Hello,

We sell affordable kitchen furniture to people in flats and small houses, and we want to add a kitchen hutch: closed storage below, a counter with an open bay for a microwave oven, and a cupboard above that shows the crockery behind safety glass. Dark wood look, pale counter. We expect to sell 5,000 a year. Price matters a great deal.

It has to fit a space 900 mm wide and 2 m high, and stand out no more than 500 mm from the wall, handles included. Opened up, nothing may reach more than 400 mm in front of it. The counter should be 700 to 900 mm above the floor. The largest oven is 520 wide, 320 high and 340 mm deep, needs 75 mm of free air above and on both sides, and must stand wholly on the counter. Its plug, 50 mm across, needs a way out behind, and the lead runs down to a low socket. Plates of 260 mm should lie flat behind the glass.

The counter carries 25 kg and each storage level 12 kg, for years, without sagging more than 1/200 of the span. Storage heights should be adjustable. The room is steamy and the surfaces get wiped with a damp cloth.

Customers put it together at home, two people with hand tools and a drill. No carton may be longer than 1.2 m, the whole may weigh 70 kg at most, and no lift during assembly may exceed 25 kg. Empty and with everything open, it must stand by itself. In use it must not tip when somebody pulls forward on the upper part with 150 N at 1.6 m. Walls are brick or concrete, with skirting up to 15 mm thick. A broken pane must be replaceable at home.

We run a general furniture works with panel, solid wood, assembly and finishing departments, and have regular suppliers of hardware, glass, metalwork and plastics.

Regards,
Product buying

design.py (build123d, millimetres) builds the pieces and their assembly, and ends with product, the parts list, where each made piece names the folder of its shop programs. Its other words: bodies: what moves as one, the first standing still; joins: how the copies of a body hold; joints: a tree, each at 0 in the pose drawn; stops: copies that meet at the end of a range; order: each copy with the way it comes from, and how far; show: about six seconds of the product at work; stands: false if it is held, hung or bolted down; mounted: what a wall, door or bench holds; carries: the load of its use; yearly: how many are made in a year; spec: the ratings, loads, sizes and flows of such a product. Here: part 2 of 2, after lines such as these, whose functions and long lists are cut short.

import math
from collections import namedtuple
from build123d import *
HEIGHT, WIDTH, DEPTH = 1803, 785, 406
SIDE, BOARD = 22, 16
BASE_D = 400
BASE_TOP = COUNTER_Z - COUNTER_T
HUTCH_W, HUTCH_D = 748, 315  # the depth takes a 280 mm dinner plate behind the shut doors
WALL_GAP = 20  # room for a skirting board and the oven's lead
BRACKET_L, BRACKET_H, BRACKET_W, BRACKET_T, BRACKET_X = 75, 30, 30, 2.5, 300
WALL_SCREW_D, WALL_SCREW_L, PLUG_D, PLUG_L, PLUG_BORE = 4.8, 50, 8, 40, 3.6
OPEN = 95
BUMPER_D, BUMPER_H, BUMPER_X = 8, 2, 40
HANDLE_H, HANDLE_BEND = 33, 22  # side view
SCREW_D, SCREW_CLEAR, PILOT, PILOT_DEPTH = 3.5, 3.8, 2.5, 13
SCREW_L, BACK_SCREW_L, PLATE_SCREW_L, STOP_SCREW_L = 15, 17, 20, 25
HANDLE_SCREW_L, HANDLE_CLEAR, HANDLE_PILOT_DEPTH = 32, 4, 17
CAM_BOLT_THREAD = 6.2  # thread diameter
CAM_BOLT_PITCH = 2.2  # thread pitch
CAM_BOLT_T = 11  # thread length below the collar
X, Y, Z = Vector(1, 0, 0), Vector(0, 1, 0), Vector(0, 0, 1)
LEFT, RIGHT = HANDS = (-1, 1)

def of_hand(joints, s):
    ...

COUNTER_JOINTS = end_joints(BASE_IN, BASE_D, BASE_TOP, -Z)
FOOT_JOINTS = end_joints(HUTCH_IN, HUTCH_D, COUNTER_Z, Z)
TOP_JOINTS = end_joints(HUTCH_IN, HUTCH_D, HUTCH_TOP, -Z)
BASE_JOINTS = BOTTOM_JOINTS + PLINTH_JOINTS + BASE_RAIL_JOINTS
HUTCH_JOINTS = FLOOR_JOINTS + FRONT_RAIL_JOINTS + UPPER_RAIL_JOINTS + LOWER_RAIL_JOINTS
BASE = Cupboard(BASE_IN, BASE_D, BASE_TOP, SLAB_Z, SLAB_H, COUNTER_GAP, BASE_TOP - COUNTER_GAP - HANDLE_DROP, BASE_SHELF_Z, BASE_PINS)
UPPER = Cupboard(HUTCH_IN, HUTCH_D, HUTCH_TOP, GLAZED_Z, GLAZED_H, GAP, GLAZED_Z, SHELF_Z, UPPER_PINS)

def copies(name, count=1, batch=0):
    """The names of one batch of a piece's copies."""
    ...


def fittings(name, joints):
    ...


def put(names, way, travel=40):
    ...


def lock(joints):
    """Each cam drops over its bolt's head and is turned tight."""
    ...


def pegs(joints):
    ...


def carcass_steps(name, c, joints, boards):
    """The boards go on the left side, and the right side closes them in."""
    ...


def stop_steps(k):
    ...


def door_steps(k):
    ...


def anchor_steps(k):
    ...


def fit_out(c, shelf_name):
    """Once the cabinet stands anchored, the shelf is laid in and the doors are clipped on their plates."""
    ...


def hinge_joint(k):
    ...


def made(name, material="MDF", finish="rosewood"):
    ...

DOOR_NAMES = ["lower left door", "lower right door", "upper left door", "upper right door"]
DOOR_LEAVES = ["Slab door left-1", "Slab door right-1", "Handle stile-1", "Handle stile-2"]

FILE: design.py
WENGE_BOARDS = ["Base side left", "Base side right", "Bottom", "Plinth", "Base rear rail", "Base back", "Base shelf",
                "Hutch side left", "Hutch side right", "Cupboard floor", "Front rail", "Upper rear rail", "Lower rear rail",
                "Lower bay back", "Upper bay back", "Cupboard back", "Crown", "Top", "Cupboard shelf",
                "Slab door left", "Slab door right", "Hinge stile", "Handle stile", "Door rail"]

PEGGED = {"Base side left-1": of_hand(BASE_JOINTS, LEFT), "Base side right-1": of_hand(BASE_JOINTS, RIGHT),
          "Hutch side left-1": of_hand(HUTCH_JOINTS, LEFT), "Hutch side right-1": of_hand(HUTCH_JOINTS, RIGHT),
          "Counter-1": COUNTER_JOINTS + FOOT_JOINTS, "Top-1": TOP_JOINTS}
HINGE = {"bought": "clip-on cup hinge 35 mm with 3 mm mounting plate, inset, self-closing, 95 deg", "material": "mild steel", "finish": "nickel-plated steel"}

DOWEL = {"bought": "wood dowel 8 x 30, beech, fluted", "material": "beech", "finish": "beech", "grams": 1}
SCREW, LONG_SCREW = ({"bought": f"WOOD {SCREW_D}x{length}"} for length in (SCREW_L, STOP_SCREW_L))

product = {
    "name": "Kitchen hutch with microwave bay",
    "yearly": 5000,
    "pieces": {
        **{name: entry for board_name in WENGE_BOARDS for name, entry in made(board_name).items()},
        **made("Counter", finish="#d2c1b8 paint"),
        **made("Door stop", "beech", "beech"), **made("Handle", "beech", "mahogany"),  # the handle is stained and varnished
        "Pane": {"bought": "toughened glass pane 238 x 345 x 4", "material": "glass", "finish": "clear", "grams": 820},
        "Glass clip": {"bought": "glass retaining clip 27 x 14", "material": "PA6", "finish": "dark brown plastic", "grams": 1.2},
        "Glass pad": {"bought": "double-sided foam glazing pad 10 x 6 x 3", "material": "foam", "finish": "black foam", "grams": 0.03},
        "Glide": {"bought": "furniture glide 16 x 3", "material": "PA6", "finish": "black plastic", "grams": 0.6},
        "Glide nail": {"bought": "nail 1.2 x 15, flat head 2.8, steel", "material": "mild steel wire", "finish": "bright steel", "grams": 0.14},
        "Hinge plate": HINGE | {"grams": 16}, "Hinge arm": HINGE | {"grams": 32}, "Hinge cup": HINGE | {"grams": 19},
        "Cam": {"bought": "cabinet cam fitting 15 x 12, board 16, for bolt 24 or 34, zinc", "material": "zinc", "finish": "zinc", "grams": 7.4},
        "Cam bolt": {"bought": "cam connector bolt 24, wood thread, 5 mm hole, for 15 mm cam", "material": "zinc steel", "finish": "zinc steel", "grams": 6.5,
                     "threads": [{"male": True, "d": CAM_BOLT_THREAD, "pitch": -CAM_BOLT_PITCH, "from": [0, 0, 0], "to": [0, 0, -CAM_BOLT_T]}]},
        "Shelf pin": {"bought": "angle shelf support, 5 mm pin, 12 x 14, steel", "material": "mild steel", "finish": "nickel", "grams": 5},
        "Dowel": DOWEL, "Floor dowel": DOWEL, "Frame dowel": DOWEL, "Cup screw": SCREW, "Clip screw": SCREW, "Bracket screw": SCREW,
        "Back screw": {"bought": f"WOOD {SCREW_D}x{BACK_SCREW_L}"},
        "Plate screw": {"bought": f"WOOD {SCREW_D}x{PLATE_SCREW_L}"},
        "Stop screw": LONG_SCREW, "Crown screw": LONG_SCREW,
        "Handle screw": {"bought": f"TAPPING {SCREW_D}x{HANDLE_SCREW_L}"},
        "Wall bracket": {"bought": "anti-tip angle bracket 75 x 30 x 30 x 2.5, steel", "material": "mild steel", "finish": "zinc steel", "grams": 57},
        "Wall screw": {"bought": f"TAPPING {WALL_SCREW_D}x{WALL_SCREW_L}"},
        "Wall plug": {"bought": "nylon wall plug 8 x 40", "material": "PA6", "finish": "grey plastic", "grams": 1.5},
        "Bumper": {"bought": f"FOOT {BUMPER_D}x{BUMPER_H}"},
    },
    "bodies": {"carcass": ["Base side left-1"],
               **{name: [c for step in door_steps(k) for c in step["put"] if not c.startswith("Hinge arm")] for k, name in enumerate(DOOR_NAMES)}},

    "joins": [
        *[[d, name, "press"] for name, joints in PEGGED.items() for d in fittings("Dowel", joints)],
        *[[d, "Front rail-1", "press"] for d in copies("Floor dowel", 2)],
        *[[b, f"Door stop-{k + 1}", "glue"] for k in range(2) for b in copies("Bumper", 2, k)],  # self-adhesive
        *[[pad, clip, "glue"] for pad, clip in zip(copies("Glass pad", 12), copies("Glass clip", 12))],  # adhesive on both faces
        *[[pad, f"Pane-{k + 1}", "glue"] for k in range(2) for pad in copies("Glass pad", 6, k)],
        *[[d, f"{name}-{k + 1}", "glue"] for k in range(2) for n, name in enumerate(("Hinge stile", "Handle stile")) for d in copies("Frame dowel", 4, 2 * k + n)],
        *[[f"Frame dowel-{8 * k + n + 1}", f"Door rail-{2 * k + r}", "glue"] for k in range(2) for n, r in enumerate((2, 2, 1, 1, 1, 1, 2, 2))],
        *[[rail, f"{name}-{k + 1}", "glue"] for k in range(2) for rail in copies("Door rail", 2, k) for name in ("Hinge stile", "Handle stile")],
        *[[f"{name}-1", p, "rests"] for k, name in enumerate(("Base shelf", "Cupboard shelf")) for p in copies("Shelf pin", 4, k)],
    ],
    "joints": [hinge_joint(k) for k in range(4)],
    "stops": [{"joint": name, "at": 0, "between": [leaf, b]} for name, leaf, b in zip(DOOR_NAMES, DOOR_LEAVES, copies("Bumper", 4))]
    + [{"joint": name, "at": OPEN, "between": copies("Hinge cup", 1, 2 * k) + copies("Hinge arm", 1, 2 * k)} for k, name in enumerate(DOOR_NAMES)],
    "order": [
        *carcass_steps("Base", BASE, BASE_JOINTS, ["Bottom-1", "Plinth-1", "Base rear rail-1"]),
        put(copies("Glide", 4), -Z, 20), put(copies("Glide nail", 4), -Z, 30), put(["Base back-1"], Z, BASE_TOP),
        {"group": "counter", "steps": [{"put": ["Counter-1"]}, pegs(COUNTER_JOINTS), *stop_steps(0)]},
        put(["@counter"], Z), *lock(COUNTER_JOINTS), put(copies("Back screw", 4), Y),
        {"group": "hutch", "steps": [
            {"group": "floor", "steps": [{"put": ["Front rail-1"]}, put(copies("Floor dowel", 2), Y), put(["Cupboard floor-1"], Y)]},
            *carcass_steps("Hutch", UPPER, HUTCH_JOINTS, ["@floor", "Upper rear rail-1", "Lower rear rail-1",
                                                          "Lower bay back-1", "Upper bay back-1", "Cupboard back-1"]),
            {"group": "top", "steps": [{"put": ["Top-1"]}, put(["Crown-1"], -Z), put(copies("Crown screw", 4), -Z), *stop_steps(1), pegs(TOP_JOINTS)]},
            put(["@top"], Z), *lock(TOP_JOINTS), *[put(copies("Back screw", 4, k), Y) for k in (1, 2, 3)]]},
        pegs(FOOT_JOINTS), put(["@hutch"], Z), *lock(FOOT_JOINTS),
        # The brackets are screwed to the wall, and the cabinet is pushed back under them.
        *[step for k in range(2) for step in anchor_steps(k)], put(copies("Bracket screw", 4), Z),
        *fit_out(BASE, "Base shelf-1"), *fit_out(UPPER, "Cupboard shelf-1"),
    ],
    "show": [{"move": {"upper left door": OPEN, "upper right door": OPEN}, "seconds": 1.5},
             {"move": {"lower left door": OPEN, "lower right door": OPEN}, "seconds": 1.5},
             {"move": {"upper left door": 0, "upper right door": 0}, "seconds": 1.5},
             {"move": {"lower left door": 0, "lower right door": 0}, "seconds": 1.5}],
    "carries": [{"on": ["Counter-1"], "newtons": 300}, {"on": ["Base shelf-1"], "newtons": 150}, {"on": ["Bottom-1"], "newtons": 150},
                {"on": ["Cupboard floor-1"], "newtons": 150}, {"on": ["Cupboard shelf-1"], "newtons": 150}],
    "stands": False, "mounted": copies("Wall plug", 2),  # the glides carry it, and the wall holds its top
    # The size is over the handles and the wall screws; the cabinet itself is 406 deep and 1803 high.
    "spec": {"size": [WIDTH, HANDLE_H + BASE_D + WALL_GAP - BRACKET_T + WALL_SCREW_L, HEIGHT + BRACKET_T], "grams": 62000,
             "loads": [{"on": "Hutch side right-1", "newtons": 200, "way": [0, -1, 0], "at": [(HUTCH_W - SIDE) / 2, -HUTCH_D, 1600]}]},
}
